Subject: Concrete removal robot for culverts and large sewers

Hello,

We sell and hire out equipment to contractors who repair culverts and large concrete pipes. Their crews still strip damaged concrete by hand, in dust and under loose crowns. We want a remote-controlled, tracked demolition robot that carries a 530 mm wall grinder. We expect to take 150 a year.

It has to set up and work in culverts from 2.6 m wide, with the crown up to 4 m above a nearly level floor. It should grind both side walls and the crown from one position, and work up to 3 m ahead of its slewing axis. The disc needs a steady 1,500 N against the concrete, and must lie flat where the wall is up to 8 degrees out of line with the machine.

Access is often through openings 1.1 m wide; the grinder may come off for that. Our site cranes limit the complete machine to 2,500 kg.

Engines are not allowed underground. The site gives 400 V three-phase through a five-pole 63 A connector, and we want 18.5 kW installed. The dust must be drawn off at the disc. Our extractors stay behind the machine and connect with two 80 mm suction hoses.

The machine will live in wet concrete dust. Crews must be able to grease it and change wearing parts on site. It needs emergency stops on the machine and on the remote control, and must stop if the radio link is lost.

We are aiming at a build cost of about EUR 90,000. How and where you have it made is up to you.

Regards,
Purchasing, rehabilitation equipment

# The design

**What the culvert asks of the machine**

The grinding force is small beside the leverage. The force acts along the grinder's feed axis, which can lie 3.87 m from the slew axis at full reach. There 1,500 N asks 1,500 × 3.87 = 5.8 kN m of the slew. The grinder with its rotator weighs about 285 kg, and hoses and dust add 20 kg. So the arm holds 305 kg and the grinding force together.

The 1.1 m opening keeps the chassis narrow, while 2.6 m of culvert lets it spread once inside.

**Narrow to enter, wide to work**

The tracks are 780 mm over their outsides, with the idlers 612 mm ahead of the slew axis. On tracks alone the load at full reach tips with 305 × (3.87 − 0.61) = 994 kg m. With its centre of mass on the slew axis, the 1,600 kg base machine would resist with 1,600 × 0.61 = 976 kg m, and the outstretched booms draw that centre forward. More ballast would eat the 2,500 kg limit, and tracks as wide as the opening would still reach only 0.55 m to each side.

Four folding outriggers solve both. They sweep about 2,280 mm over the shoes and fold to about 950 mm. Each leg gives 6.7 kN m at its pivot, or 10 kN at a foot 0.67 m out. If they share the load evenly, four lift 40 kN, against 21 kN for a 2,180 kg machine. With them, a counterweight of about 150 kg under the tail keeps every foot on the ground up to an estimated 1,900 N at the disc. That covers 1,500 N, but not the worst friction on top.

The load that a leg locks in sets its cylinder's bore. With the whole machine on one foot, the cylinder stands 0.134 m from the leg's pivot and holds 21.4 × 0.67 / 0.134 = 107 kN. In a 63 mm bore that is 343 bar, close to the 350 bar the cylinder is bought for, and a 2,500 kg machine would pass it with 393. A 70 mm bore brings this down to 278 bar, or 319 at 2,500 kg. Its 80 mm tube still fits between bracket plates 84 mm apart; an 80 mm bore would not.

Grinding the crown presses the machine down with up to 2,030 N more, which makes these 304 and 345 bar. The second is too near 350, so the cylinder's rating must be settled once the machine is weighed. Both apply only with the feet level with the tracks. With a leg at its lowest the cylinder stands just 0.097 m from the pivot, and the machine's weight alone would lock in 21.4 × 0.63 / 0.097 = 139 kN, or 361 bar. So a foot over a hollow must stand on packing.

**Three booms, with one cylinder on the turret**

Booms of 820, 1,415 and 938 mm reach 515 + 820 × cos 45° + 1,415 + 938 = 3,448 mm to the hitch pin.

The second boom's cylinder could stand on the first boom. Drawing the first boom back through 72 degrees would then tip the second by 72 degrees as well. With the cylinder on the turret, the second boom turns only about 29 degrees, so the operator changes reach with less correction. The price is that this stroke no longer ends the second boom's range. Inclinometers on both booms must do that through the controller.

At full level reach, with the disc pressed upward, the joints compare as follows. The booms' own weights are estimates, still to be tested.

- Second boom: (305 × 9.81 + 1,500) × 2.77 m = 12.4 kN m, plus 2.3 for the booms, against 15.8 rated at a short lever. Here the lever is 0.267 m and gives 90.5 kN × 0.267 = 24.2, enough even for the 16.2 that 2,030 N asks.
- First boom: about 9.7 kN m, after the second boom's cylinder has taken its share, against 12.5.
- Third boom: about 6.5 kN m against 10.4.
- Tool tilt: about 3.2 kN m with the head fed out level and ahead, against 5.4.

Cylinders of 80 mm bore move the three booms and one of 63 mm the tilt. Load-holding valves lock them. Grinding can raise the locked oil above the 180 bar supply, so the 80 mm cylinders are bought to hold 250 bar.

**Slewing against the wall**

A hydraulic motor with a planetary gearbox drives a 17-tooth pinion in a 68-tooth ring. It gives 7.0 kN m, and 8.0 at its peak, against 5.8. An estimated 530 N of friction in the feed would raise that to 7.9. At rest the brake holds 3.2 × 4 = 12.8, but turning under that load isn't shown until the friction is measured. The tooth force is 7,000 / 0.204 = 34 kN, so the pinion is case-hardened. A sealed ball ring carries the turret in recesses milled after welding.

**Both walls and the crown from one place**

With the hitch facing along the culvert, a worm-driven rotator swings the grinder from one wall over the crown to the other. It turns half a turn each way, which the dust hoses allow. Drawn in, the disc's face stands 1.42 m from the rotator's axis, so in a 2.6 m culvert the arm also slews at least 0.12 m away from the wall being ground. The fed-out head asks about 125 × 9.81 × 1.4 = 1.7 kN m; slide, carrier and hoses bring that to an estimated 2.4, against 2.5. That is too close, so the parts must be weighed, or the head drawn in before it swings. The worm locks itself.

**A disc that yields to the wall**

The arm could press the disc on directly, but its locked cylinders cannot give way. A separate slide therefore feeds the head 300 mm. Its 40 mm piston at 12 bar gives 1,257 mm² × 1.2 MPa = 1,508 N, through a reducing and relieving valve. An inclinometer corrects for the head's weight.

The slide is a 150 mm square tube inside a 180 mm one, on eight greased acetal pads. They stand 763 mm apart drawn in and 463 mm fed out.

A rigid head would stand off: 1 degree of error over 530 mm leaves a 9 mm gap. The shroud therefore hangs in a two-axis gimbal with 10 degrees each way, centred by four springs.

The rotor gives 200 N m at 600 rpm. With an assumed cutting coefficient of 0.5, the segments at 228 mm radius need 1,500 × 0.5 × 0.228 = 171 N m. At 2,030 N they need 231, within the motor's peak of 240 but above its rated 200, so the feed control named below must soon bring the force down. Two taper roller bearings carry the spindle behind a lip seal and a labyrinth.

**Power, hoses and dust**

One 18.5 kW motor drives a 45 cm³ load-sensing pump. At 200 N m the rotor takes 48 l/min at about 210 bar, or 16.8 kW before the pump's losses. That is about all the motor has, so the arm moves slowly during hard grinding.

Oil crosses the slew and the rotator through rotary unions. Hoses run in clamps along the booms, with a loop at each pivot. Each track motor gives 900 N m, or 6.5 kN of pull at the sprocket's 138 mm pitch radius.

Four suction hoses leave the shroud and join into two 80 mm lines, which end on stubs on the second boom. The foam skirt stands 4 mm behind the segments to let air in.

**Plate work for 150 a year**

Cast booms and brackets would need patterns, and a new one for each change. At 150 machines the EUR 90,000 aim favours laser-cut S355 plate, bent and welded, with turned bosses. Bush seats are bored after welding, which takes out the distortion. Plates need flat joints, and edges set back for fillets.

Pins come in five diameters, 20 to 50 mm, in 42CrMo4, hardened and ground. The two hoods are vacuum-formed ASA. Cylinders, motors, valves, tracks, slew ring, rotator and switchgear are bought.

**Building it and keeping it running**

Chassis and track frames are welded first. Tracks, legs, slew ring and turret follow, then power unit, first boom, tank, cabinet and hoods. The other booms, hitch, carrier and head come last.

The slew drive lifts out whole, because its 120 mm pilot is wider than the 114 mm pinion. The rotary union comes out through the belly. The head leaves the slide at four bolts. Main pivots have seals and grease nipples.

**Check against the brief**

The model that follows still lacks five changes named below: the force sensor, the firmer stance, the lock on the second and third booms, the wider float and the remote control. All five hold up its release.

- 2.6 m culvert: met, about 2,280 mm over the swinging shoes. The grinder crosswise takes about 2.1 m with its hose loop.
- 4 m crown: met, the disc reaches 4.35 m with the second boom upright and the third level, before the feed moves.
- Both walls and crown from one position: met, from facing one wall the rotator turns 180 degrees each way, over the crown to the other wall, and the slew gives the 0.12 m.
- 3 m ahead: met, 3.45 m to the hitch pin. Slewed more than 60 degrees, the controller shortens this to 2.98 m for stability.
- 530 mm disc: met.
- Steady 1,500 N: missed. Pad friction may add or take an estimated 530 N fed out, and 270 N drawn in. A force sensor between slide and fork must govern the feed pressure; a mounting that keeps the head's bending out of its reading has to be worked out. A push raised against friction would give 1,500 + 2 × 530 = 2,560 N when the wall drives the head back, so the controller must release the feed at 2,030 N, or if the sensor falls silent; how steady the force then is must be tested.
- 8 degrees out of line: met with the hitch facing down, 10 degrees on both axes. In a narrow culvert the slew adds about 2 degrees at full reach and more closer in, which the operator then takes out with the rotator. With the hitch facing along the culvert he can't, so closer in it is missed, and the gimbal needs a wider float.
- 1.1 m opening: met, about 950 mm with the grinder off.
- 2,500 kg: open until the changed machine is weighed. The model is estimated at 1,900 to 2,180 kg, and the 320 kg left must cover the changes below, with any ballast still to be sized.
- 400 V, 63 A and 18.5 kW: met, at 36 A.
- Two 80 mm extractor hoses: met. Dust capture is to be tested.
- Wet dust and site greasing: seals and nipples are provided; life is to be tested.
- Wearing parts changed on site: each diamond shoe comes off at two screws and the skirt with its band; changing bushes and slide pads there is to be tried.
- Stops and radio loss: two-channel stops are provided on the machine and in its radio receiver; the remote control with its stop isn't in the model yet. All to be tested.
- EUR 90,000: not costed. Plate work, shared pin sizes and bought hydraulics serve it.

Two weak spots remain. Lifting a foot takes an estimated 1,900 N at the disc, which 1,500 N plus the worst friction could pass; pressure sensors on the legs then stop the feed. Ballast low in the chassis, or a shorter reach, must keep every foot down at 2,030 N with a margin, to be worked out for each pose. On its tracks, the stowed machine can have its centre of mass only 40 mm behind the idlers, so it must travel on nearly level floors. The controller must let the legs fold only with the second and third booms drawn in too, and hold the booms there until all four feet bear load again. The third boom carries an inclinometer for that; the angles have still to be worked out for slopes and braking.

design.py (build123d, millimetres) builds the pieces and their assembly, and ends with product, the parts list, where each made piece names the folder of its shop programs. Its other words: bodies: what moves as one, the first standing still; joins: how the copies of a body hold; joints: a tree, each at 0 in the pose drawn; stops: copies that meet at the end of a range; loops: pins that close a linkage; couples: gears, screws, belts and cables; springs: their two ends; cables: drawn only; order: each copy with the way it comes from, and how far; show: about six seconds of the product at work; yearly: how many are made in a year; spec: the ratings, loads, sizes and flows of such a product; drives: what moves each axis; tools: tool points with their payload. Part 1 of 6:

FILE: design.py
"""Tracked electro-hydraulic demolition robot with four outriggers, a three-part arm and a gimballed 530 mm wall grinder."""
from collections import defaultdict, namedtuple
from contextlib import contextmanager
from functools import cache
from math import acos, atan2, ceil, cos, degrees, dist, floor, hypot, pi, radians, sin, sqrt, tan

from build123d import *


# ---- Threads and fits
M3, M4, M6, M8, M10, M12, M16 = 3, 4, 6, 8, 10, 12, 16
PITCH = {M3: 0.5, M4: 0.7, M6: 1, M8: 1.25, M10: 1.5, M12: 1.75, M16: 2}
CLEAR = {M3: 3.2, M4: 4.5, M6: 6.6, M8: 9, M10: 11, M12: 13.5, M16: 17.5}
SUNK_HEAD = 2.24  # of an ISO 10642 screw, in diameters
WELD_PLAY = 0.4  # on the diameter of a boss in its plate
PIN_PLAY = 0.05  # H8/f7, off the pin
TIGHT = 0.04  # on the diameter of a press fit
SIDE_PLAY = 1
MAIN_PIN, LINK_PIN, RAM_PIN, SMALL_PIN, FEED_PIN = 50, 40, 35, 30, 20
PIN_HEAD, PIN_RIM, PIN_FLOAT, PIN_THREAD = 6, 6, 0.5, 22  # head's height and overhang, end float under the cap, tapped depth
PIN_FLAT, KEEPER, KEEPER_PLAY = 1, (10, 28), 0.3  # the head's flat stands so far off the shank, and lies against a welded keeper
WELD_NUT, EARTH_STUD, LUG = (11, 5), (16, 16, 2.5), (15, 1, 7, 26)  # DIN 929 M6; M8 stud: length, flange, its height; ring lug: eye, thickness, barrel, reach
WELD_NUT_HOLE, WELD_NUT_COLLAR = 8, (7.9, 0.7)  # DIN 929 M6: the collar centres the nut in this hole
LOCK_WASHER = (15, 8.4, 0.8)  # DIN 6798 A, drawn flat and without its teeth
TRIM_T, TRIM_LIP = 2, 5  # rubber edging where hoses pass a plate
CAP_SCREW = {MAIN_PIN: M12, LINK_PIN: M12, RAM_PIN: M10, SMALL_PIN: M10, FEED_PIN: M8}
BUSH = {MAIN_PIN: (55, 40), LINK_PIN: (44, 40), SMALL_PIN: (34, 30)}  # ISO 3547 wrapped bushes: seat H7, length
SEAL_RIM, SEAL_W, SEAL_SEAT, SEAL_BITE = 5, 4, 4.5, 0.55  # a grease seal outside each bush, with its lips outward, so that fresh grease drives the grit out
THRUST_WASHER, THRUST_SEAT = (54, 32, 1.5), 1  # ISO 6525, let into each face of a track wheel
NIPPLE, NIPPLE_TAP, GREASE_WAY, GREASE_OUTLET = (M10, 1, 5.5), 8, 9, 4  # DIN 71412 A M10x1: thread, pitch, length
GREASE_BOSS, GREASE_ELBOW, GUN_HOLE = (24, 15), (14, 18, 11), 20  # a welded boss: diameter, length; an elbow: width, height, height of its outlet; the way for a grease gun
INCLINOMETER, INCLINOMETER_PLUG, INCLINOMETER_SEAT, INCLINOMETER_SCREWS = (70, 36, 24), 12, 11, [(-24, 0), (24, 0)]
LOCKED_BOSS = {MAIN_PIN: 80, LINK_PIN: 70}
WEB_T, WEB_INSET = 6, 7

# ---- Tracks; x is forward
LINK_PITCH, TRACK_LINKS, SPROCKET_TEETH = 72, 46, 12
TRACK_W, TRACK_Y = 200, 290
AXLE_X = (TRACK_LINKS - SPROCKET_TEETH) * LINK_PITCH / 4
WHEEL_R, CARCASS_T, TREAD_H, TREAD_L = 130, 22, 18, 38
AXLE_Z = WHEEL_R + CARCASS_T + TREAD_H
WINDOW_L, WINDOW_W = 34, 26  # the sprocket's teeth stand in the windows, and push on the steel-cored bars between them
GUIDE_GAP, GUIDE_W, GUIDE_H, GUIDE_L = 32, 16, 24, 26
FRAME_W, FRAME_T, FRAME_Z = 130, 10, (62, 235)
FRAME_IN = FRAME_W - 2 * FRAME_T
FRAME_X, FRAME_TOP_X, DRIVE_RING_R = (-450, 680), (-440, 450), 125
ROLLER_D, ROLLER_WAIST, ROLLER_GROOVE, ROLLER_X = 110, 54, 72, (-360, -120, 120, 360)
ROLLER_Z = AXLE_Z - WHEEL_R + ROLLER_D / 2
IDLER_RIM, IDLER_HUB, IDLER_SLOT = 25, (64, 76), (-40, 15)  # the idler goes back far enough for the track to come off
IDLER_HOLE, IDLER_HOLES = 62, (162, 5)
YOKE_T, YOKE_H, YOKE_L, YOKE_PLATE_H = 15, 64, 142, 80
TENSIONER_D, TENSIONER_L, TENSIONER_SPIGOT, TENSIONER_RISE = 56, 250, 24, 12
TENSIONER_X, NIPPLE_AT, NIPPLE_HOLE = AXLE_X - YOKE_L - YOKE_T - TENSIONER_L, 40, 40  # a grease gun reaches the nipple through the outer plate
BRACE_X, BRACE_H = (-100, 90), 115  # braces on both sides of the travel motor
SPROCKET_T, TOOTH_T, TOOTH_TIP, TOOTH_R, TOOTH_FOOT, ROOT_R = 25, 19, 146, 8, 7.5, 6  # the foot in degrees to each side
HUB_D, HUB_FLANGE_D, HUB_FLANGE_T, HUB_PCD, HUB_BOLTS, TRAVEL_MOTOR_D = 156, 204, 18, 180, 6, 150
TRAVEL_MOTOR_L, HUB_L, TRAVEL_FLANGE, TRAVEL_PCD = 44, 70, (242, 10), 222

# ---- Chassis
BELLY_Z, BELLY_T, BELLY_W, BELLY_WINDOW = 120, 10, 368, (380, 220)
BELLY_COVER, BELLY_SCREWS = (430, 280, 4), [(x, s * 126) for x in (-170, 0, 170) for s in (1, -1)]
CHASSIS_W, CHASSIS_T, CHASSIS_TOP, CHASSIS_END_Z = 352, 12, 410, 300
END_PLATE_X, END_PLATE_T = 710, 8  # a level plate at each end leads the thrust of the leg cylinders from the brackets into the sides
CHASSIS_IN = CHASSIS_W - 2 * CHASSIS_T
SEAT_L, SEAT_W, SEAT_T, SEAT_CORNER = 540, 530, 20, (180, 20)  # round between its corners
BULKHEAD_X, BULKHEAD_T, BULKHEAD_WINDOW, BULKHEAD_WINDOW_Z = 250, 10, (220, 140, 40), 285
CROSS_X, CROSS_TUBE = 350, (120, 80, 6)
HOSE_HOLE_D, HOSE_HOLE_Z = 90, 185
LID_L, LID_T, LID_SCREWS = 452, 2, (50, 400)
NOSE_X, NOSE_W, NOSE_H, NOSE_T = 986, 220, 130, 12
COVER_T, COVER_W, COVER_Z, COVER_LIP, COVER_SHOULDER = 3, 472, (104, 362), 40, (90, 42)
COVER_SCREWS = [(s * 87, 218) for s in (1, -1)]
LOWER_VALVE_X, LOWER_VALVE = -510, (6, 36, 70, 70)  # sections, their pitch, width, height
VALVE_END, VALVE_FOOT, VALVE_COIL = 28, (24, 10), (32, 60)

# ---- Outriggers; x runs out from the pivot, y is up
LEG_PIVOT, LEG_SPLAY, LEG_RANGE, LEG_DOWN = (300, 930, 175), 20, (-22, 80), -11.65  # down is on a flat floor
LEG_W, LEG_T = 130, 10
LEG_IN = LEG_W - 2 * LEG_T
LEG_RAM_BASE, LEG_RAM_EYE = (-240, 198), (715, 105)
HEEL, SOLE_ANGLE, SOLE_L, SOLE_T, SOLE_SCREWS = (697, -14), 29, 138, 12, (35, 103)
LEG_BACK = [(-28, 145, 15), (-44, -28, 25), (-8, -56, 25), (110, -62, 80), (650, 22, 20), (685, 10, 10)]
LEG_TIP = (756, 176, 15)
HOOK_AT, HOOK_R, HOOK_W, HOOK_EYE = (597, 102), 14, 8, ((626, 103), 14)  # hook-shaped slot at the lashing point
LEG_FLOOR, TOE_PLATE_L = ((110, -55), (640, 27)), 80
SHOE_T, SHOE_W, SHOE_OVER, SHOE_LIP, SHOE_LIP_ANGLE, SHOE_BEND = 8, 170, 18, 50, 50, 20
SHOE_RUBBER, SHOE_KEY_HOLE = 10, 22
BRACKET_T, BRACKET_EAR, BRACKET_HOSE_HOLE = 12, 32, (-225, 20)
BRACKET_W = LEG_IN - 2 * SIDE_PLAY
BRACKET_END = BRACKET_W / 2 * tan(radians(LEG_SPLAY)) - LEG_PIVOT[0] / cos(radians(LEG_SPLAY))
GUARD_T, GUARD_IN, GUARD_EAR = 4, 134, 26
GUARD_W = GUARD_IN + 2 * GUARD_T
GUARD_ROOF = [(22, 52), (292, 138), (560, 69)]
GUARD_HEM = [(164, 6, 20), (241, -3, 20), (540, 25, 8)]
GUARD_SCREWS = [(62, 32), (94, 32)]
CHANNEL_T, CHANNEL_TOP, CHANNEL_SKIRT, CHANNEL_NOSE, CHANNEL_EAR = 4, 60, 12, 12, 28
CHANNEL_SCREWS = [(-10, s * 22) for s in (1, -1)]
ROD_GUARD, TILT_GUARD = (435, 106), (480, 120)  # length, width
LOCK_VALVE_X, LOCK_VALVE_Y, LOCK_VALVE_W = (48, 108), 23, 60
LEG_PORT_X, LEG_PORT_Y, LEG_PORT_Z, LEG_PORT_W = 64, -53, 17, 66  # two G1/4 ports under the barrel, between the bracket plates
LEG_SENSOR_X, LEG_SENSOR = 94, (19, 45)  # a third, between the load-holding valve and the piston, takes a pressure sensor

# ---- Slew
SLEW = 14
RING_RECESS, RING_FIT, RECESS_D = 2, 0.1, (396, 500)  # each race sits in a recess that is milled flat after welding, and is centred by its rim
RING_Z = CHASSIS_TOP + SEAT_T - RING_RECESS
RING_D, RACE_D, RING_H, RING_STEP, RING_PCD, RING_BOLTS = 584, 504, 54, 10, (460, 548), 16
SLEW_MODULE, RING_TEETH, PINION_TEETH, PINION_W, BACKLASH = 6, 68, 17, 54, 0.3  # at 7000 N m: 34 kN on 50 of face, 380 MPa at the root, 1070 MPa on the flank
PINION_Y = -SLEW_MODULE * (RING_TEETH - PINION_TEETH) / 2
SLEW_SPLINE, PINION_RECESS, PINION_DRAW = (8, 42, 48, 8), (54, 14), 0.3  # ISO 14, 8 x 42 x 48; the shaft ends so far inside the pinion, which the sunk cap clamps
SLEW_PILOT, SLEW_FLANGE, SLEW_BOLTS = 120, (198, 126, 20), [(a * 86, b * 46) for a in (1, -1) for b in (1, -1)]  # the pilot is wider than the pinion, so that the drive lifts out whole
TEETH_GREASE_AT, TEETH_NIPPLE_AT = (150, -132), (-215, 560)  # a line from a nipple in the right lamp guard ends over the teeth
WEEP_D, WEEP_HOLES = 8, [(0, s * 191) for s in (1, -1)]  # they drain the gear's room, outside the chassis
SAE_A_PILOT, SAE_A_HOLES, SAE_A_FLANGE = 82.55, 106.4, 16  # SAE J744 A two-bolt flange
SWIVEL_D, SWIVEL_L, SWIVEL_FLANGE, SWIVEL_PCD, CORE_D, CORE_FLATS, CORE_H = 110, 160, (170, 12), 144, 70, 56, 160
SWIVEL_FLOOR, CORE_COLLAR = 20 - SWIVEL_L, (84, 6)  # a collar at the core's foot keeps it in the union's body
CORE_SEAL, LIP_BITE = (CORE_D, 90, 10), 0.75  # it shuts the deck round the core; a shaft seal's free lips stand so far inside their shaft
DRIVE_FORK_T, DRIVE_FORK_X, DRIVE_FORK_W, DRIVE_FORK_PLAY = 10, (-115, 25), 96, 0.3  # the fork turns the core by its flats, and leaves it free to float
DRIVE_FORK_SCREWS = [(-90, s * 28) for s in (1, -1)]

# ---- Turret; x is forward
DECK_T, DECK_X, DECK_W, DECK_R, DECK_NOSE = 20, (-750, 552), 764, 40, (710, 200)
DECK_Z = RING_Z + RING_STEP + RING_H - RING_RECESS + DECK_T
TOWER_T, TOWER_X, TOWER_R, TOWER_WEB = 25, (-385, 700), (70, 50, 40), (650, 80, 15)
LIFT_BASE, TOWER_SPINE, SPINE_BLEND = (-330, 570), [(110, 90), (-200, 55)], 150  # the cheeks run back across the slew ring to the lift cylinder, and stand so high on the deck
MOTOR_AT, MOTOR_BRACKET_T, MOTOR_FOOT = (-245, 205, 730), 20, (215, 372)
MOTOR_FLANGE, MOTOR_PCD, MOTOR_SPIGOT, MOTOR_SHAFT, MOTOR_FLANGE_T, MOTOR_HOLE = 350, 300, 250, (42, 110), 15, 18.5  # IEC 160 B5
MOTOR_D, MOTOR_L, COWL_L, MOTOR_FINS, TERMINAL_BOX = 312, 495, 110, 24, (150, 130, 215)
BELL_L, BELL_NECK, BELL_HOLE, COUPLING = 188, 180, 258, (95, 50, 26, 40)  # the coupling: diameter, motor hub, jaw gap, pump hub
SAE_B_PILOT, SAE_B_HOLES, PUMP_SHAFT, PUMP_BODY, PUMP_INLET = 101.6, 146, (25, 45), (120, 160, 195), 45  # SAE J744 B two-bolt flange
WEIGHT_X, WEIGHT_R, WEIGHT_W, WEIGHT_T = -450, 745, 740, 100  # under the tail, and rounded to swing inside the outriggers
WEIGHT_SCREWS, KEY_HOLE_ANGLE = [(x, s * 240) for x in (-500, -660) for s in (1, -1)], 30  # a plugged hole in the deck lets a key reach the inner ring's screws
TANK_AT, TANK, TANK_T, TANK_PLATE_T, TANK_EAR, TANK_FOOT = (-350, -238), (420, 216, 408), 3, 5, 38, (30, 20)
TANK_LID_T, TANK_PORT, TANK_PORT_AT, CASE_DRAIN_AT = 8, (24, 12), (-170, 15), (165, 60)  # a port low in each long wall, for the drain plug and the leak oil
DRAIN_PIPE, PIPE_STAND = (18, 2, 330), 25  # the pump's case drain ends under the oil: diameter, wall, length; both pipes stand so far above the lid
TANK_RIM, TANK_OPENING, TANK_GASKET = (426, 222, 6), (374, 168, 15), (3, 2.5)  # the lid comes off for cleaning; its gasket free and squeezed
TANK_LID_SCREWS = [(x, s * 95) for x in (-198, -99, 0, 99, 198) for s in (1, -1)] + [(s * 198, 0) for s in (1, -1)]
TANK_SCREWS = [(a * (TANK[0] / 2 + 22), b * 85) for a in (1, -1) for b in (1, -1)]
FILTER_X, FILTER_D, FILTER_HOLES, BREATHER_X, SENSOR_X, SUCTION_X, SUCTION_D, SUCTION_T = -120, 80, 110, 150, -20, 50, 38, 2  # the tank is filled through the filter's cap
SUCTION_L, SUCTION_PITCH, STRAINER = 330, 1.5, (70, 110, 20)  # the strainer: diameter, length, threaded socket
MAIN_VALVE_AT, MAIN_VALVE = (230, -328), (7, 48, 90, 130)
COOLER_AT, COOLER, PLENUM, FAN_D = (-200, 740), (270, 260, 80), (264, 254, 20), 230  # a duct frame keeps the core off the grille
COOLER_SCREWS = [(a * 122, b * 117) for a in (1, -1) for b in (1, -1)]
CABINET_AT, CABINET, CABINET_T, CABINET_FLANGE, CABINET_EAR = (298, 210), (300, 150, 360), 3, 28, 32
CABINET_SCREWS = [(s * (CABINET[0] + CABINET_EAR) / 2, y) for s in (1, -1) for y in (65, 120)]
GASKET_T, GASKET_W, GASKET_OVER, DOOR_GAP, SILL_H, SILL_T = 8, 16, 10, 0.5, 20, 8  # the door bears on its weld nuts, and leaves 5 of the foam's 8
DOOR_SCREWS = [(s * (CABINET[0] / 2 + 18), z) for s in (1, -1) for z in (25, 180, 335)]
CABINET_STUDS = [(CABINET_T - CABINET[0] / 2, 125, 205, 1), (CABINET[0] / 2 - CABINET_T, 125, 212, -1), (CABINET[0] / 2, 30, 60, 1)]  # earth studs for the terminals, the door and the deck
DOOR_STUD, DECK_STUDS, PANEL_STUD = (-40, 212), [(390, 125, 0), (-640, -40, 180)], (0, 600)
ENTRY, ENTRY_T, ENTRY_Y, ENTRY_SCREW_X = (190, 44), 8, 70, 108
ENTRY_HOLES = [(-78, 0, 26), (-48, 0, 26), *[(x, y, 8) for x in (-18, 2, 22, 42, 62, 82) for y in (-10, 10)][:-1]]
SWITCHGEAR = {"Motor breaker": ((45, 97, 97), [(-115, 122)]), "Contactor": ((45, 85, 107), [(-63, 122), (-11, 122)]), "Soft starter": ((45, 125, 106), [(41, 122)]),
              "Power supply": ((65, 124, 127), [(106, 122)]), "Safety relay": ((22.5, 100, 115), [(122, 285)]), "Earth terminal": ((10, 48, 44), [(-127, 262), (-117, 262)]),
              "End clamp": ((5, 46, 32), [(-140, 122), (141, 122), (108, 285), (136, 285)])}  # width, height, depth, and places on the back wall
RAIL, RAIL_FOOT, RAIL_CATCH, GEAR_NOSE = (35, 27, 7.5, 1), 3, 0.6, (45, 25)  # EN 60715 top-hat rail 35 x 7.5; a unit reaches so far down it, and hooks so far behind its edges
RAILS = {"Long rail": (288, (-120, 0, 120), [(0, 122)]), "Short rail": (40, (-9, 9), [(122, 285), (-122, 262)])}  # length, screws, and places on the back wall
AIR_FRAME, AIR_HOLE = (148, 14), 124  # filter fan and outlet filter: the frame on the door, and its square cut-out
AIR_UNITS = {"Filter fan": (58, (50, 270)), "Outlet filter": (16, (-50, 95))}  # depth, and place on the door; 43 m3/h carry off 95 W with a rise of 6 K
BOARD, BOARD_Z, STANDOFF_D, STANDOFF_L = (200, 110, 1.6), 283, 4.2, 8
BOARD_HOLES = [(a * 94, b * 48) for a in (1, 0, -1) for b in (1, -1)]
BOARD_PLUGS, PLUG_TOP = [(-x, 22 - 1.2 * y) for x, y, _ in ENTRY_HOLES[2:]] + [(-74, -22), (44, 34), (70, 34)], 22
PANEL_T, PANEL_TOP, REAR_RETURN, FRONT_RETURN, BAY_Y, BAY_END = 3, 885, -610, 488, 106, 521  # the lamp guards end ahead of the cabinet's door, and their fronts stand ahead of the shoulder pin
PIN_WINDOW = 80  # in each lamp guard, for the shoulder pin's nipple and its cap
PANEL_BOTTOM = DECK_Z - DECK_T
PANEL_Y = DECK_W / 2 + PANEL_T
REAR_SCREW_Y, FRONT_SCREW_Y = (-300, 0, 300), (160, 310)
SIDE_T, SIDE_LAP, VENT, VENT_PITCH = 2, 24, (110, 10), 13.5  # no finger passes the vents
GRIP_HOLES, GRIP_HOLE_D = [(s * 18, 690) for s in (1, -1)], 20  # the hook of the site cable's grip goes round the bar between them
SIDE_SCREWS = [(x, z) for x in (REAR_RETURN - SIDE_LAP / 2, FRONT_RETURN + SIDE_LAP / 2) for z in (550, 840)]
SIDE_VENTS = (-380, 720)
SHELF_T, BOOM_SLOT = 5, (20, 184)  # the slot's end and width
HOOD_Y, HOOD_T, HOOD_FLANGE, HOOD_BLEND, WASHER = 239, 3.2, 23, 3, (12, 6.4, 1.6)
HOOD_ROWS = [(0, -730, 532, 124, 30), (90, -722, 502, 117, 40), (170, -710, 416, 109, 48), (222, -690, 286, 96, 52), (250, -655, 136, 74, 50), (260, -600, -4, 44, 36)]  # height, rear, front, half width, corner
HOOD_SCREWS = [(x, s * 138) for x in (-600, 380) for s in (1, -1)]
LAMP_AT, LAMP, LAMP_SCREW = (258, 830), (96, 66, 60), 62
INLET_AT, INLET_D, INLET_TILT, INLET_FLANGE, INLET_HOLE = (5, 822), 76, 20, (110, 106, 10), 60  # IEC 60309, 63 A, five poles, on the rear panel and angled down
INLET_SCREWS = [(a * 45, b * 45) for a in (1, -1) for b in (1, -1)]
SWITCH_X, SWITCH, SWITCH_SCREW = -600, (80, 100, 75), 40
BUTTON_AT, PANEL_HOLE, RADIO_X, RADIO, RADIO_SCREW = (-672, 850), 22.3, -330, (120, 90, 45), 45  # a stop button on each side of the tail

# ---- Arm; x runs along each boom
SHOULDER, REACH_BASE = (515, 680), (700, 620)
BOOM_1, BOOM_2, BOOM_3 = 820, 1415, 938
BOOM_ANGLE, HITCH_ANGLE = (117, 9, 15), 30  # from the horizontal
BOOM_1_RANGE, BOOM_2_RANGE, BOOM_3_RANGE, TILT_RANGE = (-72, 18), (-20, 80), (-116, 4), (-25, 85)
BOOM_2_LIFTED = 42  # the second boom stands so much higher while the first reaches right out
BOOM_W, BOOM_T, BOOM_END, RAM_EAR = 120, 10, 55, 45
BOOM_IN = BOOM_W - 2 * BOOM_T
CLEVIS_IN = BOOM_W + 2 * SIDE_PLAY
CLEVIS_W = CLEVIS_IN + 2 * BOOM_T
COLLAR_D, COLLAR_T = 84, 25
MAIN_GRIP = CLEVIS_IN + 2 * COLLAR_T
LIFT_EYE, REACH_EYE, DIPPER_BASE, DIPPER_EYE, TILT_BASE = (250, 110), (295, -110), (470, -135), (185, -145), (30, 215)
WEB_VENT, WEB_VENT_X = 6, 20  # the first boom's webs lie on its bosses and shut the box; a hole at the foot of each vents and drains it
WEB_SNIPE = (25, 7)  # their corners clear the beads round the bosses
BOOM_2_END, BOOM_2_BACK, BOOM_2_BELLY = 60, (400, 82), (660, -77)
BOOM_2_TOP, BOOM_2_BOTTOM, WEB_BEND = ((62, 48), (1352, 46)), [(70, 44.5), (148, -70), (1220, -55), (1345, 41.2)], 15  # the bottom web is bent up at both ends, and shuts the box
BOOM_SENSOR_AT, BOOM_2_SENSOR_AT, BOOM_3_SENSOR_AT = (265, 56), (480, 61), (290, 60)
BOOM_3_NOSE, BOOM_3_BACK, BOOM_3_BELLY = 50, (260, 88), (400, -78)
BOOM_3_TOP, BOOM_3_BOTTOM = ((90, 80), (790, 44)), ((70, -84), (880, -45))
ROCKER_PIVOT, ROCKER_L, ROCKER_EYE, ROCKER_T, ROCKER_R, ROCKER_IN = (833, 10), 315, (270, 93), 20, 43, 124
ROCKER_BACK, ROCKER_THROAT, TIE_AT, TIE_D = (150, 8, 105), (150, -190, -190), (165, 42), 40
ROCKER_W = ROCKER_IN + 2 * ROCKER_T
LINK_L, LINK_HEAD, LINK_FOOT, LINK_BAR = 205, (82, 122), (76, 146), (96, 25)  # bosses: diameter, width
HITCH_PINS, HITCH_IN, HITCH_T, HITCH_DROP, HITCH_R, HITCH_HORN = 219, 244, 25, 95, 50, (246, 62, 24)
HITCH_W = HITCH_IN + 2 * HITCH_T
HITCH_PLATE, SPACER_D = (350, 320, 15), 78
HOSE_CLAMP = (30, 104, 32)
CLAMP_WAYS = {1: [(-40, 19), (-19, 19), (19, 19), (40, 19)], -1: [(-44, 11), (-22, 26), (22, 26), (44, 11)]}  # place and bore, on the cylinders' side and on the tool's
CLAMP_X = {1: (380, 550), 2: (330, 1060), 3: (420,)}
COUPLING_X, COUPLING_OUT, COUPLING_Y, COUPLING_T, COUPLING_L, COUPLING_WALL = 700, 120, (-52, 52), 8, 150, 3

# ---- Carrier; x runs from the head to the far end, z toward the hitch
ROLL, CARRIER_DROP = -3, 405
ROTATOR_D, ROTATOR_H, ROTATOR_PCD, ROTATOR_BOLTS, OUTPUT_D, OUTPUT_H, OUTPUT_PCD = 340, 95, 200, 8, 290, 20, 260
OUTPUT_ANGLES = (60, 90, 120, 240, 270, 300)
WORM_Y, WORM_D, WORM_L = 180, 72, 240
WORM_END, ROLL_ENCODER, ENCODER_PCD = 58, (36, 42, 4), 47  # on the worm's free end: diameter, length, flange
UNION_STEM, UNION_BODY = (ROTATOR_PCD / 2, 70), (110, 95)  # the rotary union stands so far above the rotator, and hangs so far below it
MOUNT_T, MOUNT_X, MOUNT_W = 12, (-290, -185, 225), 370
MOUNT_Z = CARRIER_DROP - HITCH_DROP - HITCH_PLATE[2] - ROTATOR_H - MOUNT_T
TUBE, TUBE_T, TUBE_X = 180, 5, (-690, 229)
SLIDE, SLIDE_T, SLIDE_X, SLIDE_END_T = 150, 4, (-738, 165), 12
SLIDE_SCREWS = [(a * 52, b * 52) for a in (1, 0, -1) for b in (1, 0, -1) if a or b]
FEED_X, FEED_RANGE = (192, -712), (0, 300)
PAD_D, PAD_SPIGOT, PAD_PLAY, MOUTH_PAD_X, TAIL_PAD_X = 80, (30, 5), 0.2, -638, 125
PAD_POCKET, PAD_WELL, TAIL_NIPPLE_X = (56, 1), (20, 2), 102  # each pad has a grease pocket; those of the tail pads are filled through the tube, with the slide right in
NIPPLE_SPAN, ANGLED_NIPPLE = TUBE + 2 * GREASE_BOSS[1], (11, 15, 10)  # those at the sides are angled, and greased through the saddles: width, height, height of the head
SHIM_T = 2  # picked from 1 to 3 to give the pads their play, whatever the tubes measure
WIPER_T, WIPER_BITE = 10, 0.5  # a felt frame in the tube's mouth wipes the slide
SADDLE_X, SADDLE_T, SADDLE_WINDOW, SADDLE_WINDOW_Z = (-685, -280, 120), 12, (176, 64, 20), (TUBE / 2 + MOUNT_Z) / 2
MOUNT_RIB, MOUNT_RIB_T, BANK_PAD = (-50, 55), 6, (30, 70, 12)  # the ribs end at the rotator's screws
SHELL_T, SHELL_W, SHELL_X, SHELL_Z, SHELL_CHAMFER, SHELL_CUT = 2, 280, (-708, 150), (45, -122), 100, 50
SHELL_SCREW_Z = (-98, 20)
SHELL_DRAIN, SHELL_DRAIN_D = (-688, 100), 10  # along the cover, and down its slope
CASE_X, CASE_Z, CASE_SCREW_Z = (-710, -673, -360, -302, -215), (66, 186, 312), 160
HEAD_VALVE_X, HEAD_VALVE, HEAD_SENSOR_X = -462, (3, 44, 90, 80), -314
LEVER_AT, KNOB_AT, STEM_D, STEM_FLAT = (-561, 213), (-469, 228), 12, 4.5
HAND_VALVE, HAND_PORTS, G14 = (52, 50, 45), [(-14, -11), (14, -11), (0, 13)], (13.157, 1.337, 12)  # in, out, and the pressure valve's relief; ISO 228 G1/4: diameter, pitch, depth
STRAP_X, STRAP_T, STRAP_Y, STRAP_BOTTOM, STRAP_TAB, STRAP_SCREW_Z = (158, 241), 8, 146, -150, 22, (-95, -25)
PIPE_D, PIPE_T, PIPE_X, BRANCH_X, BRANCH_L, BRANCH_ANGLE = 80, 1.5, (-350, 105), -32, 312, 30
PIPE_CLAMP_X, PIPE_Y, PIPE_Z, PIPE_TILT, CLIP_EAR, CLIP_SCREW = 270, 203, (98, 12), (3, 0), (2, 10), 54
HANGER_X, HANGER_W, HANGER_Y, HANGER_Z, HANGER_T = 60, 56, 48, -325, 6
CUFF_D, CUFF_BORE, CUFF_L, HOSE_LAP, HOSE_BAND = 85, 78, 40, 34, (12, 0.5, 0.3)  # DIN 3017 band: width, what stands proud of the cuff, what bites into it
SPIRAL_D, SPIRAL_PITCH = 5, 18
HOSE_RUNS = {"Upper near hose": (225, 0, False, [(-830, -270, 110), (-785, -360, -80), (-710, -410, -175), (-560, -415, -230), (-415, -370, -170), (-275, -225, 30)]),  # stub, Y-pipe, branch, course; each is 1440 long, for the full feed and float
             "Lower near hose": (315, 0, True, [(-830, -295, -380), (-760, -375, -475), (-645, -430, -535), (-465, -455, -520), (-325, -405, -405), (-205, -240, -230)]),
             "Lower far hose": (45, 1, True, [(-845, 370, -300), (-750, 535, -305), (-580, 645, -335), (-395, 595, -335), (-310, 505, -330), (-165, 255, -245)]),
             "Upper far hose": (135, 1, False, [(-910, 300, 250), (-735, 575, 190), (-630, 640, 85), (-520, 605, 0), (-285, 275, -60), (-210, 225, -15)])}
DUST_RUNS = [[(575, -110, 60), (640, 140, -5), (560, 450, -135), (375, 775, -20), (170, 910, 170), (-35, 925, 275), (-480, 965, 375), (-590, 1105, 615), (-445, 1250, 805)],
             [(505, 250, 15), (570, 565, 60), (485, 945, 135), (195, 1065, 210), (-340, 845, 165), (-565, 895, 245), (-640, 1150, 505), (-380, 1340, 740)]]  # 3250 and 3150 long, for half a turn of the carrier each way
SLEEVE_START, SLEEVE_WRAP = (10, 105, 139), (4, 24)  # the rotor's hoses lie in a spiral guard: its rib and pitch
SLEEVE_RUN = [(130, 195, 120), (215, 345, 75), (60, 715, -45), (-60, 785, -20), (-290, 775, -105), (-450, 500, -255), (-660, 355, -320), (-840, 295, -165)]

# ---- Head; z runs back along the feed from the gimbal's centre
GIMBAL_X, FLOAT = -1180, 10
DRUM_R, DRUM_T, DRUM_Z, BACK_T = 335, 3, (-185, 100), 8
RIM_SCREWS = 8
STUB_R, STUB_ANGLE, STUB_T, STUB_OUT, STUB_IN, STUB_MITRE, STUB_AT = 335, 13, 2, 44, 112, 60, (45, 135, 225, 315)
SKIRT_T, SKIRT_Z, BAND_T, BAND_Z, BAND_LOCK, LOCK_GAP, LOCK_EAR, LOCK_BOLT, BAND_BITE = 10, (-232, -118), 4, (-170, -118), 100, 8, 32, 19, 3  # the skirt stands 4 behind the segments, and the air comes in there
ADJUSTER_AT, ADJUSTER_Z, ADJUSTER, ADJUSTER_T, ADJUSTER_BOLT_R = (57, 147, 237, 327), -92, (58, 68, 40), 4, 363
ADJUSTER_TAB, ADJUSTER_SCREW, BAND_LUG, BAND_LUG_Z = 26, 34, (24, 28, 6), -152
NUT_BLOCK = (58, 10, 12)  # inside the drum, for an adjuster's two screws
EAR_W, EAR_T, GIMBAL_T, GIMBAL_FLAT, GIMBAL_Z = 110, 10, 12, 36, (155.7, 220)
GIMBAL_R = DRUM_R + 16
EAR_SHOULDER, EAR_ROOT_W, EAR_BLEND = 100, 180, 15  # the shroud's ears widen toward the ring
TRUNNION_D, TRUNNION_CAP, TRUNNION_SCREW, TRUNNION_PLAY, DRUM_BOSS = 40, (82, 8), 10.5, 0.2, (60, 24)
GIMBAL_SHIM = (70, 40.5, 3)  # a bronze washer on each side of each eye, picked from 1 to 5 to suit the weldments
GIMBAL_GAP = GIMBAL_SHIM[2] + TRUNNION_PLAY
STOP_Z, STOP_BLOCK, STOP_TAB = 62, (50, 16, 12), (30, 96, 92)
FORK_IN = GIMBAL_R + EAR_T + GIMBAL_GAP
FORK_T, FORK_KNEE, FORK_BASE, FORK_FLAT, FORK_BEND, FORK_PLATE = 15, 250, 420, 115, 20, (240, 220, 10)
FORK_FLANGE, FORK_BOLTS = 164, [(a * 66, b * 95) for a in (1, -1) for b in (1, -1)]  # the head comes off the slide at these four bolts
RIB_T, RIB_Y, RIB_DEPTH, RIB_STEP = 6, 42, 14, 300
HOOK_STRAP, HOOK_THROAT, HOOK_LIP, HOOK_BOLTS = (84, 420), 44, 40, [(104, s * 15) for s in (1, -1)]  # a hose hook hangs from the fork plate
SPRING_AT, SPRING_D, SPRING_WIRE, SPRING_COILS, SPRING_FREE, SPRING_FITTED = (150, 135), 56, 6, 10, 200, 140  # the springs still press with both float axes on their stops
SPRING_BAR, POST_D, POST_THREAD, SPRING_SPIGOT = (44, 310, 12), 25, 16, (42, 22)
DISC_D, DISC_T, DISC_Z, DISC_PCD, DISC_BOLTS, DISC_PILOT, DISC_VENT = 530, 10, -222, 92, 6, 50, (140, 90)
SEGMENT, SEGMENT_R, SEGMENTS, SEGMENT_SCREW = (70, 40, 14), 228, 12, 22
SPINDLE_D, SPINDLE_FLANGE, SEAL, BEARING = 40, (118, 15), (60, 80, 8), (80, 19.75, 18, 16)  # 30208: outside, width, cone, cup
HOUSING_D, HOUSING_BORE, HOUSING_FLANGE, HOUSING_FRONT, HOUSING_PCD, BEARING_Z = 104, 70, (138, 36), -195, 112, (-160, 20)
HOUSING_SCREW_AT, HOUSING_COLLAR = (50, 130, 230, 310), 92  # the collar passes the back plate and centres the motor
HOUSING_NOSE, LABYRINTH, LABYRINTH_GAP = (100, 14), (128, 13), (0.5, 1)  # a ring on the nose reaches over the spindle's flange: diameter, lap; its radial and axial gap
SPINDLE_GREASE_Z, SPINDLE_NIPPLE_Y = -145, -135  # grease goes in behind the front bearing, and drives the dust out through seal and labyrinth
LOCK_NUT, SPINDLE_END, SOCKET_DEPTH = (58, 9, 1.5), 84, 42  # KM8 nut
ROTOR_SPLINE, SPLINE_DEPTH = (6, 21.6, 25.4, 6.35), 32  # SAE J499 6B, 1 inch


# ======== Plane geometry
def polar(start, length, angle):
    return start[0] + length * cos(radians(angle)), start[1] + length * sin(radians(angle))


def heading(a, b):
    return degrees(atan2(b[1] - a[1], b[0] - a[0]))


def turned(point, angle, origin=(0, 0)):
    """A point of a link that stands at origin, at that angle."""
    return polar(origin, hypot(*point), heading((0, 0), point) + angle)


def shifted(points, origin):
    return [(x + origin[0], y + origin[1]) for x, y in points]


def mirrored(half):
    return half + [(-x, y) for x, y in half[::-1]]


def bolt_circle(d, count, start=0):
    return [polar((0, 0), d / 2, start + 360 * k / count) for k in range(count)]


def rocker_angle(tilt):
    """The rockers' angle on the third boom, with the hitch turned by tilt."""
    pin = polar((BOOM_3, 0), HITCH_PINS, HITCH_ANGLE - BOOM_ANGLE[2] + tilt)
    span = dist(ROCKER_PIVOT, pin)
    return heading(ROCKER_PIVOT, pin) + degrees(acos((span ** 2 + ROCKER_L ** 2 - LINK_L ** 2) / (2 * span * ROCKER_L)))


def reach_length(first, second):
    return dist(REACH_BASE, turned(REACH_EYE, BOOM_ANGLE[1] + first + second, polar(SHOULDER, BOOM_1, BOOM_ANGLE[0] + first)))


Ram = namedtuple("Ram", "bore rod tube pin base_w eye_w closed stroke")


def ram(bore, rod, tube, pin, base_w, eye_w, lengths):
    closed = floor(min(lengths)) - 2
    return Ram(bore, rod, tube, pin, base_w - 2 * SIDE_PLAY, eye_w - 2 * SIDE_PLAY, closed, 5 * ceil((max(lengths) + 1 - closed) / 5))


LEG_RAM = ram(70, 35, 80, SMALL_PIN, BRACKET_W - 2 * BRACKET_T, ROD_GUARD[1] - 2 * CHANNEL_T, [dist(LEG_RAM_BASE, turned(LEG_RAM_EYE, a)) for a in LEG_RANGE])
LIFT_RAM = ram(80, 45, 95, RAM_PIN, CLEVIS_IN, BOOM_IN, [dist(LIFT_BASE, turned(LIFT_EYE, BOOM_ANGLE[0] + a, SHOULDER)) for a in BOOM_1_RANGE])
REACH_RAM = ram(80, 45, 95, RAM_PIN, CLEVIS_IN, CLEVIS_IN, [reach_length(0, a) for a in BOOM_2_RANGE] + [reach_length(a, BOOM_2_LIFTED) for a in BOOM_1_RANGE])
DIPPER_RAM = ram(80, 45, 95, RAM_PIN, CLEVIS_IN, BOOM_IN, [dist(DIPPER_BASE, turned(DIPPER_EYE, BOOM_ANGLE[2] - BOOM_ANGLE[1] + a, (BOOM_2, 0))) for a in BOOM_3_RANGE])
TILT_RAM = ram(63, 35, 75, SMALL_PIN, BOOM_IN, TILT_GUARD[1] - 2 * CHANNEL_T, [dist(TILT_BASE, turned(ROCKER_EYE, rocker_angle(a), ROCKER_PIVOT)) for a in TILT_RANGE])
FEED_RAM = Ram(40, 25, 50, FEED_PIN, TUBE - 2 * (TUBE_T + SIDE_PLAY), SLIDE - 2 * (SLIDE_T + SIDE_PLAY), FEED_X[0] - FEED_X[1], FEED_RANGE[1])
CHASSIS_END = LEG_PIVOT[1] - BRACKET_W / 2 / cos(radians(LEG_SPLAY)) - (LEG_PIVOT[0] - CHASSIS_IN / 2) * tan(radians(LEG_SPLAY))
SLOPE = (SEAT_L / 2, CHASSIS_TOP), (END_PLATE_X, CHASSIS_END_Z)
BRACKET_TIP = turned((BRACKET_END, BRACKET_W / 2 - BRACKET_T), 90 - LEG_SPLAY, LEG_PIVOT[1::-1])  # where an inner bracket plate ends
BRACKET_TOP = LEG_RAM_BASE[1] + BRACKET_EAR - 6
TOE = polar(HEEL, SOLE_L, SOLE_ANGLE)


# ======== Sketches and features that pieces share
X, Y, Z = Vector(1, 0, 0), Vector(0, 1, 0), Vector(0, 0, 1)
FLIP = Rot(180, 0, 0)


def at(x=0, y=0, z=0, up=Z, ahead=None):
    """A place whose z points along up, and whose x along ahead."""
    return Location(Plane((x, y, z), ahead or (Y if abs(up.X) > 0.9 else X - up * up.X), up))


def edgewise(a, b):
    """The place of a strip that stands across a plate's plane, from a to b, with its thickness to the left."""
    along = Vector(*polar((0, 0), 1, heading(a, b)))
    return at(*a[:2], 0, Z.cross(along), along)


def closed(bends):
    """A face from corners (start, middle, end), with straight sides between them."""
    edges = []
    for (start, middle, end), following in zip(bends, bends[1:] + bends[:1]):
        if dist(start, end) > 1e-6:
            edges.append(Edge.make_three_point_arc(start, middle, end))
        if dist(end, following[0]) > 1e-6:
            edges.append(Edge.make_line(end, following[0]))
    face = Face(Wire(edges))
    return face if face.normal_at().Z > 0 else -face


def outline(*corners):
    """A polygon of (x, y) or (x, y, radius)."""
    bends = []
    for before, corner, after in zip(corners[-1:] + corners[:-1], corners, corners[1:] + corners[:1]):
        radius, coming = corner[2] if len(corner) > 2 else 0, heading(before, corner)
        turn = (heading(corner, after) - coming + 180) % 360 - 180
        back, inward = radius * tan(radians(abs(turn) / 2)), coming + turn / 2 + (90 if turn > 0 else -90)
        bends.append((polar(corner, -back, coming), polar(corner, hypot(back, radius) - radius, inward), polar(corner, back, coming + turn)))
    return closed(bends)


def wrapped(*circles):
    """An outline drawn anticlockwise round circles (x, y, radius); a negative radius is a hollow."""
    normals = [heading(a, b) - degrees(acos(round((a[2] - b[2]) / dist(a[:2], b[:2]), 12))) for a, b in zip(circles, circles[1:] + circles[:1])]
    bends = []
    for circle, start, end in zip(circles, normals[-1:] + normals[:-1], normals):
        arc = (end - start) % 360 - (360 if circle[2] < 0 else 0)
        bends.append(tuple(polar(circle, circle[2], start + arc * k / 2) for k in range(3)))
    return closed(bends)


Fold = namedtuple("Fold", "plane line thickness radius")


def folded(fold):
    """The section of a sheet folded along a line, with its thickness to the left; a corner may give an inner radius of its own."""
    plane, line, thickness, radius = fold
    near, far = [], []
    for k, corner in enumerate(line):
        coming, going = heading(*line[max(k - 1, 0):][:2]), heading(*line[min(k, len(line) - 2):][:2])
        turn, inner = (going - coming + 180) % 360 - 180, corner[2] if len(corner) > 2 else radius
        radii = (0, 0) if k in (0, len(line) - 1) else (inner + thickness, inner) if turn > 0 else (inner, inner + thickness)
        near.append((*corner[:2], radii[0]))
        far.append((*polar(corner, thickness / cos(radians(turn / 2)), coming + turn / 2 + 90), radii[1]))
    return plane * outline(*near, *far[::-1])


def profile(*corners):
    """A turned section of (radius, z) or (radius, z, chamfer)."""
    points = []
    for before, corner, after in zip(corners[-1:] + corners[:-1], corners, corners[1:] + corners[:1]):
        points += [polar(corner, corner[2], heading(corner, other)) for other in (before, after)] if len(corner) > 2 else [corner]
    return points


def upright(points):
    return Plane.XZ * outline(*points)


def gear(teeth, tip, root, thicker):
    """Involute teeth of the slew module, 20 degrees, with a tooth on +x."""
    pitch = SLEW_MODULE * teeth / 2
    base = pitch * cos(radians(20))
    involute = lambda r: degrees(tan(acos(min(base / r, 1))) - acos(min(base / r, 1)))
    half = lambda r: 90 / teeth + degrees(thicker / 2 / pitch) + involute(pitch) - involute(r)
    low, blend, bends = max(root, base), 0.5 * SLEW_MODULE * (root < base), []
    spans = [(a, (a + b) / 2, b) for a, b in (((low, pitch), (pitch, tip)) if root < base else ((low, tip),))]
    for k in range(teeth):
        flank = lambda side, radii: tuple(polar((0, 0), r, 360 * k / teeth + side * half(r)) for r in radii)
        foot = lambda side: tuple(polar((0, 0), root + blend * up, 360 * k / teeth + side * (half(root) + degrees(blend * out / root))) for up, out in ((0, 1), (0.29, 0.29), (1, 0)))
        bends += [foot(-1), *[flank(-1, radii) for radii in spans], *[flank(1, radii[::-1]) for radii in spans[::-1]], foot(1)[::-1]]
    return closed(bends)


def rod(d, start, end, places=(Location(),), mode=Mode.ADD):
    """A round boss from start to end along each place's z."""
    with Locations(*[(p if isinstance(p, Location) else Pos(*p)) * Pos(0, 0, (start + end) / 2) for p in places]):
        Cylinder(d / 2, abs(end - start), mode=mode)


def bore(d, start, end, places=(Location(),)):
    rod(d, start, end, places, Mode.SUBTRACT)


def holes(d, places):
    """Holes through a plate that lies on z = 0."""
    bore(d, -1, 100, places)


def block(x, y, z, place=Location(), mode=Mode.ADD):
    """A block; each size is a width about the middle, or (from, to)."""
    spans = [s if isinstance(s, tuple) else (-s / 2, s / 2) for s in (x, y, z)]
    with Locations(place * Pos(*[sum(s) / 2 for s in spans])):
        Box(*[abs(s[1] - s[0]) for s in spans], mode=mode)


def pocket(x, y, z, place=Location()):
    block(x, y, z, place, Mode.SUBTRACT)


def windows(length, width, radius, points, plane=Plane.XY, depth=30):
    with BuildSketch(plane) as openings:
        with Locations(*points):
            SlotOverall(length, width) if radius is None else RectangleRounded(length, width, radius)
    extrude(openings.sketch, depth, both=True, mode=Mode.SUBTRACT)


def tapped(d, depth, places):
    """Blind threads, drilled three pitches deeper; each place's z points out of the hole."""
    core, bottom = (d - PITCH[d]) / 2, -depth - 3 * PITCH[d]
    hole = Solid.revolve(upright([(0, 0), (d / 2, 0), (d / 2, -depth), (core, -depth), (core, bottom), (0, bottom - 0.6 * core)]), 360, Axis.Z)
    with Locations(*places):
        add(hole, mode=Mode.SUBTRACT)


def countersunk(d, depth, places):
    """Seats for ISO 10642 heads."""
    with Locations(*places):
        add(Solid.revolve(upright([(0, 0), (SUNK_HEAD * d / 2, 0), (CLEAR[d] / 2, (CLEAR[d] - SUNK_HEAD * d) / 2), (CLEAR[d] / 2, -depth), (0, -depth)]), 360, Axis.Z), mode=Mode.SUBTRACT)


def oblong(x, y, radius=0):
    (x0, x1), (y0, y1) = [s if isinstance(s, tuple) else (-s / 2, s / 2) for s in (x, y)]
    return outline((x0, y0, radius), (x1, y0, radius), (x1, y1, radius), (x0, y1, radius))


def strip(length, width, thickness=WEB_T):
    with BuildPart() as plate:
        extrude(oblong((0, length), width), thickness)
    return plate.part


def washer(outside, inside, thickness):
    with BuildPart() as ring:
        with BuildSketch():
            Circle(outside / 2)
            Circle(inside / 2, mode=Mode.SUBTRACT)
        extrude(amount=thickness)
    return ring.part


def revolved(points):
    with BuildPart() as piece:
        revolve(upright(points), Axis.Z)
    return piece.part


def box_tube(width, height, wall, span):
    """EN 10219 hollow section along x."""
    plane = Plane.YZ.offset(span[0])
    extrude(plane * oblong(width, height, 2 * wall), span[1] - span[0])
    extrude(plane * oblong(width - 2 * wall, height - 2 * wall, wall), span[1] - span[0], mode=Mode.SUBTRACT)


def hoop(radius, thickness, span, gap):
    """A rolled strip, open by gap degrees about +x."""
    revolve(Rot(0, 0, gap / 2) * (Plane.XZ * oblong((radius, radius + thickness), span)), Axis.Z, 360 - gap)

def sleeve_profile(outside, inside, width, stock=0):
    """A chamfered sleeve, with stock left in its bore."""
    return profile((inside / 2 - stock, -width / 2, 1 + stock), (outside / 2, -width / 2, 1), (outside / 2, width / 2, 1), (inside / 2 - stock, width / 2, 1 + stock))


def pivot_seats(d, width, stock=0, thrust=False):
    """From a bush's seat out to one face: the seal's seat, and in a wheel the thrust washer's."""
    face, seal = width / 2 - THRUST_SEAT * thrust, d / 2 + SEAL_RIM
    recess = [(THRUST_WASHER[0] / 2 + 0.2, z) for z in (face, width / 2)]
    return [(BUSH[d][0] / 2 - stock, face - SEAL_SEAT, 0.6 + stock), (seal, face - SEAL_SEAT), (seal, face, 0.5), *recess * thrust]


def both_ends(half):
    return profile(*[(r, -z, *c) for r, z, *c in half], *half[::-1])


def boss_profile(outside, d, width, thrust=False, stock=0):
    """A boss for two bushes and their seals, with stock left in the bushes' seat."""
    return both_ends([*pivot_seats(d, width, stock, thrust), (outside / 2, width / 2, 1)])


def greased_boss(outside, d, width):
    """A boss with its own grease nipple, on +x."""
    with BuildPart() as boss:
        revolve(upright(boss_profile(outside, d, width)), Axis.Z)
        bore(NIPPLE[0], 0, outside, [at(up=X)])
    return boss.part


def splines(count, minor, major, width):
    """The outline of straight-sided splines, with one on +x."""
    root, tip = [sqrt(d ** 2 - width ** 2) / 2 for d in (minor - 1, major)]
    return [turned((x, s * width / 2), 360 * k / count) for k in range(count) for x, s in ((root, -1), (tip, -1), (tip, 1), (root, 1))]


# ======== Pins
def pin_profile(d, grip, stock=0):
    shank, end = (d - PIN_PLAY) / 2 + stock, -grip - PIN_FLOAT
    return profile((0, end), (shank, end, 1 + stock), (shank, 0), (d / 2 + PIN_RIM, 0), (d / 2 + PIN_RIM, PIN_HEAD, 1.5), (0, PIN_HEAD))


def headed_pin(d, grip, kept=True, greased=False):
    with BuildPart() as pin:
        revolve(upright(pin_profile(d, grip)), Axis.Z)
        tapped(CAP_SCREW[d], PIN_THREAD, [at(z=-grip - PIN_FLOAT, up=-Z)])
        if kept:
            pocket((d / 2 + PIN_FLAT, d), 2 * d, (0, PIN_HEAD))
        if greased:  # from a nipple in the head to the room between the bushes
            way, end = GREASE_WAY / 2, -grip / 2 - GREASE_OUTLET
            revolve(upright([(0, PIN_HEAD), (way, PIN_HEAD), (way, end), (0, end - 0.6 * way)]), Axis.Z, mode=Mode.SUBTRACT)
            bore(NIPPLE[0], PIN_HEAD - NIPPLE_TAP, PIN_HEAD)
            bore(GREASE_OUTLET, 0, d, [at(z=-grip / 2, up=X)])
    return pin.part


PINS = {"Boom pin": (MAIN_PIN, MAIN_GRIP), "Leg pin": (LINK_PIN, LEG_W), "Rocker pin": (LINK_PIN, ROCKER_W), "Hitch pin": (LINK_PIN, HITCH_W),
        "Short ram pin": (RAM_PIN, BOOM_W), "Ram pin": (RAM_PIN, CLEVIS_W), "Tower ram pin": (RAM_PIN, MAIN_GRIP),
        "Axle pin": (SMALL_PIN, FRAME_W), "Guard pin": (SMALL_PIN, GUARD_W, False), "Tilt base pin": (SMALL_PIN, BOOM_W), "Tilt eye pin": (SMALL_PIN, ROCKER_W),
        "Feed base pin": (FEED_PIN, TUBE, False), "Feed eye pin": (FEED_PIN, SLIDE, False)}
GREASED_PINS = ("Boom pin", "Leg pin", "Axle pin", "Guard pin")


def make_pin_keeper():
    return strip(*KEEPER, PIN_HEAD)


def pin_cap(d):
    return washer(d + 2 * PIN_RIM, CLEAR[CAP_SCREW[d]], PIN_HEAD)


def make_boom_pin():
    return headed_pin(*PINS["Boom pin"], greased=True)


def make_leg_pin():
    return headed_pin(*PINS["Leg pin"], greased=True)


def make_rocker_pin():
    return headed_pin(*PINS["Rocker pin"])


def make_hitch_pin():
    return headed_pin(*PINS["Hitch pin"])


def make_short_ram_pin():
    return headed_pin(*PINS["Short ram pin"])


def make_ram_pin():
    return headed_pin(*PINS["Ram pin"])


def make_tower_ram_pin():
    return headed_pin(*PINS["Tower ram pin"])


def make_axle_pin():
    return headed_pin(*PINS["Axle pin"], greased=True)


def make_guard_pin():
    return headed_pin(*PINS["Guard pin"], greased=True)


def make_tilt_base_pin():
    return headed_pin(*PINS["Tilt base pin"])


def make_tilt_eye_pin():
    return headed_pin(*PINS["Tilt eye pin"])


def make_feed_base_pin():
    return headed_pin(*PINS["Feed base pin"])


def make_feed_eye_pin():
    return headed_pin(*PINS["Feed eye pin"])


def make_pin_cap_50():
    return pin_cap(MAIN_PIN)


def make_pin_cap_40():
    return pin_cap(LINK_PIN)


def make_pin_cap_35():
    return pin_cap(RAM_PIN)


def make_pin_cap_30():
    return pin_cap(SMALL_PIN)


def make_pin_cap_20():
    return pin_cap(FEED_PIN)


# ======== Undercarriage
def make_belly_plate():
    with BuildPart() as plate:
        extrude(outline(*[(e * x, e * y) for e in (1, -1) for x, y in ((NOSE_X - 40, -BELLY_W / 2), (NOSE_X - 4, -NOSE_W / 2 - 10), (NOSE_X - 4, NOSE_W / 2 + 10), (NOSE_X - 40, BELLY_W / 2))]), BELLY_T)
        windows(*BELLY_WINDOW, 60, [(0, 0)])
        holes(M10, [(LOWER_VALVE_X, y) for y, _ in valve_feet(LOWER_VALVE)])
        holes(M8, BELLY_SCREWS)
    return plate.part


def make_belly_cover():
    with BuildPart() as cover:
        extrude(oblong(*BELLY_COVER[:2], 30), BELLY_COVER[2])
        holes(CLEAR[M8], BELLY_SCREWS)
    return cover.part


def make_chassis_side():
    with BuildPart() as plate:
        extrude(outline(*mirrored([(CHASSIS_END, BELLY_Z), (CHASSIS_END, CHASSIS_END_Z), *SLOPE[::-1]])), CHASSIS_T)
        windows(CROSS_TUBE[0] + WELD_PLAY, CROSS_TUBE[1] + WELD_PLAY, 2 * CROSS_TUBE[2], [(s * CROSS_X, AXLE_Z) for s in (1, -1)])
        holes(HOSE_HOLE_D, [(s * AXLE_X, HOSE_HOLE_Z) for s in (1, -1)])
        tapped(M6, 12, [Pos(0, 0, CHASSIS_T / 2) * Rot(0, a, 0) * edgewise(*SLOPE) * Pos(x, 0) for a in (0, 180) for x in LID_SCREWS])
    return plate.part


def make_chassis_end_plate():
    half = [(END_PLATE_X, CHASSIS_IN / 2), (CHASSIS_END, CHASSIS_IN / 2), (BRACKET_TIP[0] - BRACKET_T, BRACKET_TIP[1] + 2.5)]
    with BuildPart() as plate:
        extrude(outline(*[(x, -y) for x, y in half], *half[::-1]), END_PLATE_T)
    return plate.part


def make_bracket_tie():
    return strip(LEG_PIVOT[2] + BRACKET_TOP - BELLY_Z, 2 * BRACKET_TIP[1], BRACKET_T)


def make_chassis_bulkhead():
    with BuildPart() as plate:
        extrude(oblong(CHASSIS_IN, (BELLY_Z, CHASSIS_TOP), 10), BULKHEAD_T)
        windows(*BULKHEAD_WINDOW, [(0, BULKHEAD_WINDOW_Z)])
    return plate.part


def make_cross_member():
    with BuildPart() as tube:
        box_tube(*CROSS_TUBE, (FRAME_W / 2 - TRACK_Y, TRACK_Y - FRAME_W / 2))
    return tube.part


def ring_recess(outside, inside, z):
    with Locations((0, 0, z)):
        add(washer(outside, inside, RING_RECESS), mode=Mode.SUBTRACT)


def make_ring_seat():
    y, r = SEAT_CORNER
    x = SEAT_L / 2 - r
    with BuildPart() as plate:
        extrude(wrapped((x, -y, r), (x, y, r), (0, 0, SEAT_W / 2), (-x, y, r), (-x, -y, r), (0, 0, SEAT_W / 2)), SEAT_T)
        ring_recess(RACE_D, RECESS_D[0], SEAT_T - RING_RECESS)
        holes(SWIVEL_D, [(0, 0)])
        holes(WEEP_D, WEEP_HOLES)
        holes(M12, bolt_circle(RING_PCD[0], RING_BOLTS))
        holes(M10, bolt_circle(SWIVEL_PCD, 4, 45))
    return plate.part


def make_chassis_lid():
    with BuildPart() as lid:
        extrude(oblong((4, LID_L), CHASSIS_W + 10, 10), LID_T)
        holes(CLEAR[M6], [(x, s * (CHASSIS_W - CHASSIS_T) / 2) for x in LID_SCREWS for s in (1, -1)])
    return lid.part


def make_nose_plate():
    with BuildPart() as plate:
        extrude(outline((-NOSE_W / 2, BELLY_Z), (NOSE_W / 2, BELLY_Z), (NOSE_W / 2, BELLY_Z + NOSE_H, 15), (-NOSE_W / 2, BELLY_Z + NOSE_H, 15)), NOSE_T)
        holes(M10, COVER_SCREWS)
    return plate.part


COVER_FOLD = Fold(Plane.YZ, [polar((COVER_Z[0], 0), COVER_LIP, 240), (COVER_Z[0], 0), (COVER_Z[1], 0)], COVER_T, 6)


def make_bracket_cover():
    top = COVER_Z[1]
    with BuildPart() as cover:
        extrude(folded(COVER_FOLD), COVER_W / 2, both=True)
        for s in (1, -1):
            extrude(outline((s * COVER_W / 2, top), (s * (COVER_W / 2 - COVER_SHOULDER[0]), top), (s * COVER_W / 2, top - COVER_SHOULDER[1])), COVER_T, mode=Mode.SUBTRACT)
        holes(CLEAR[M10], COVER_SCREWS)
    return cover.part


def track_frame_holes():
    holes(SMALL_PIN, [(x, ROLLER_Z) for x in ROLLER_X])
    windows(SMALL_PIN + IDLER_SLOT[1] - IDLER_SLOT[0], SMALL_PIN + WELD_PLAY, None, [(AXLE_X + sum(IDLER_SLOT) / 2, AXLE_Z)])


FRAME_NOSE = (FRAME_TOP_X[1], FRAME_Z[0], 100), (FRAME_X[1], 2 * AXLE_Z - FRAME_Z[1], 50), (FRAME_X[1], FRAME_Z[1], 50)


def make_outer_track_plate():
    with BuildPart() as plate:
        extrude(outline((FRAME_X[0], FRAME_Z[0], 30), *FRAME_NOSE, (FRAME_X[0], FRAME_Z[1], 8)), FRAME_T)
        track_frame_holes()
        holes(NIPPLE_HOLE, [(TENSIONER_X + NIPPLE_AT, AXLE_Z + TENSIONER_RISE)])
    return plate.part


def make_inner_track_plate():
    rear, top, low = -AXLE_X - DRIVE_RING_R, AXLE_Z + DRIVE_RING_R, AXLE_Z - DRIVE_RING_R
    with BuildPart() as plate:
        extrude(outline((rear, low, DRIVE_RING_R - 1), (-AXLE_X + 50, low, 60), (FRAME_X[0], FRAME_Z[0], 60), *FRAME_NOSE, (FRAME_X[0], FRAME_Z[1], 60), (-AXLE_X + 50, top, 60), (rear, top, DRIVE_RING_R - 1)), FRAME_T)
        track_frame_holes()
        holes(TRAVEL_MOTOR_D + WELD_PLAY, [(-AXLE_X, AXLE_Z)])
        holes(M10, shifted(bolt_circle(TRAVEL_PCD, HUB_BOLTS), (-AXLE_X, AXLE_Z)))
    return plate.part


BRACE_W = TRACK_Y - (FRAME_W + CHASSIS_W) / 2


def make_drive_brace():
    return strip(BRACE_H, BRACE_W, FRAME_T)


def make_track_frame_top():
    return strip(FRAME_TOP_X[1] - FRAME_TOP_X[0], FRAME_IN)


def thrust_plate(width):
    with BuildPart() as plate:
        extrude(oblong(width, YOKE_PLATE_H, 3), YOKE_T)
        holes(TENSIONER_SPIGOT + WELD_PLAY, [(0, 0)])
    return plate.part


def make_tensioner_seat():
    return thrust_plate(FRAME_IN)


def make_yoke_plate():
    return thrust_plate(FRAME_IN - 2 * SIDE_PLAY)
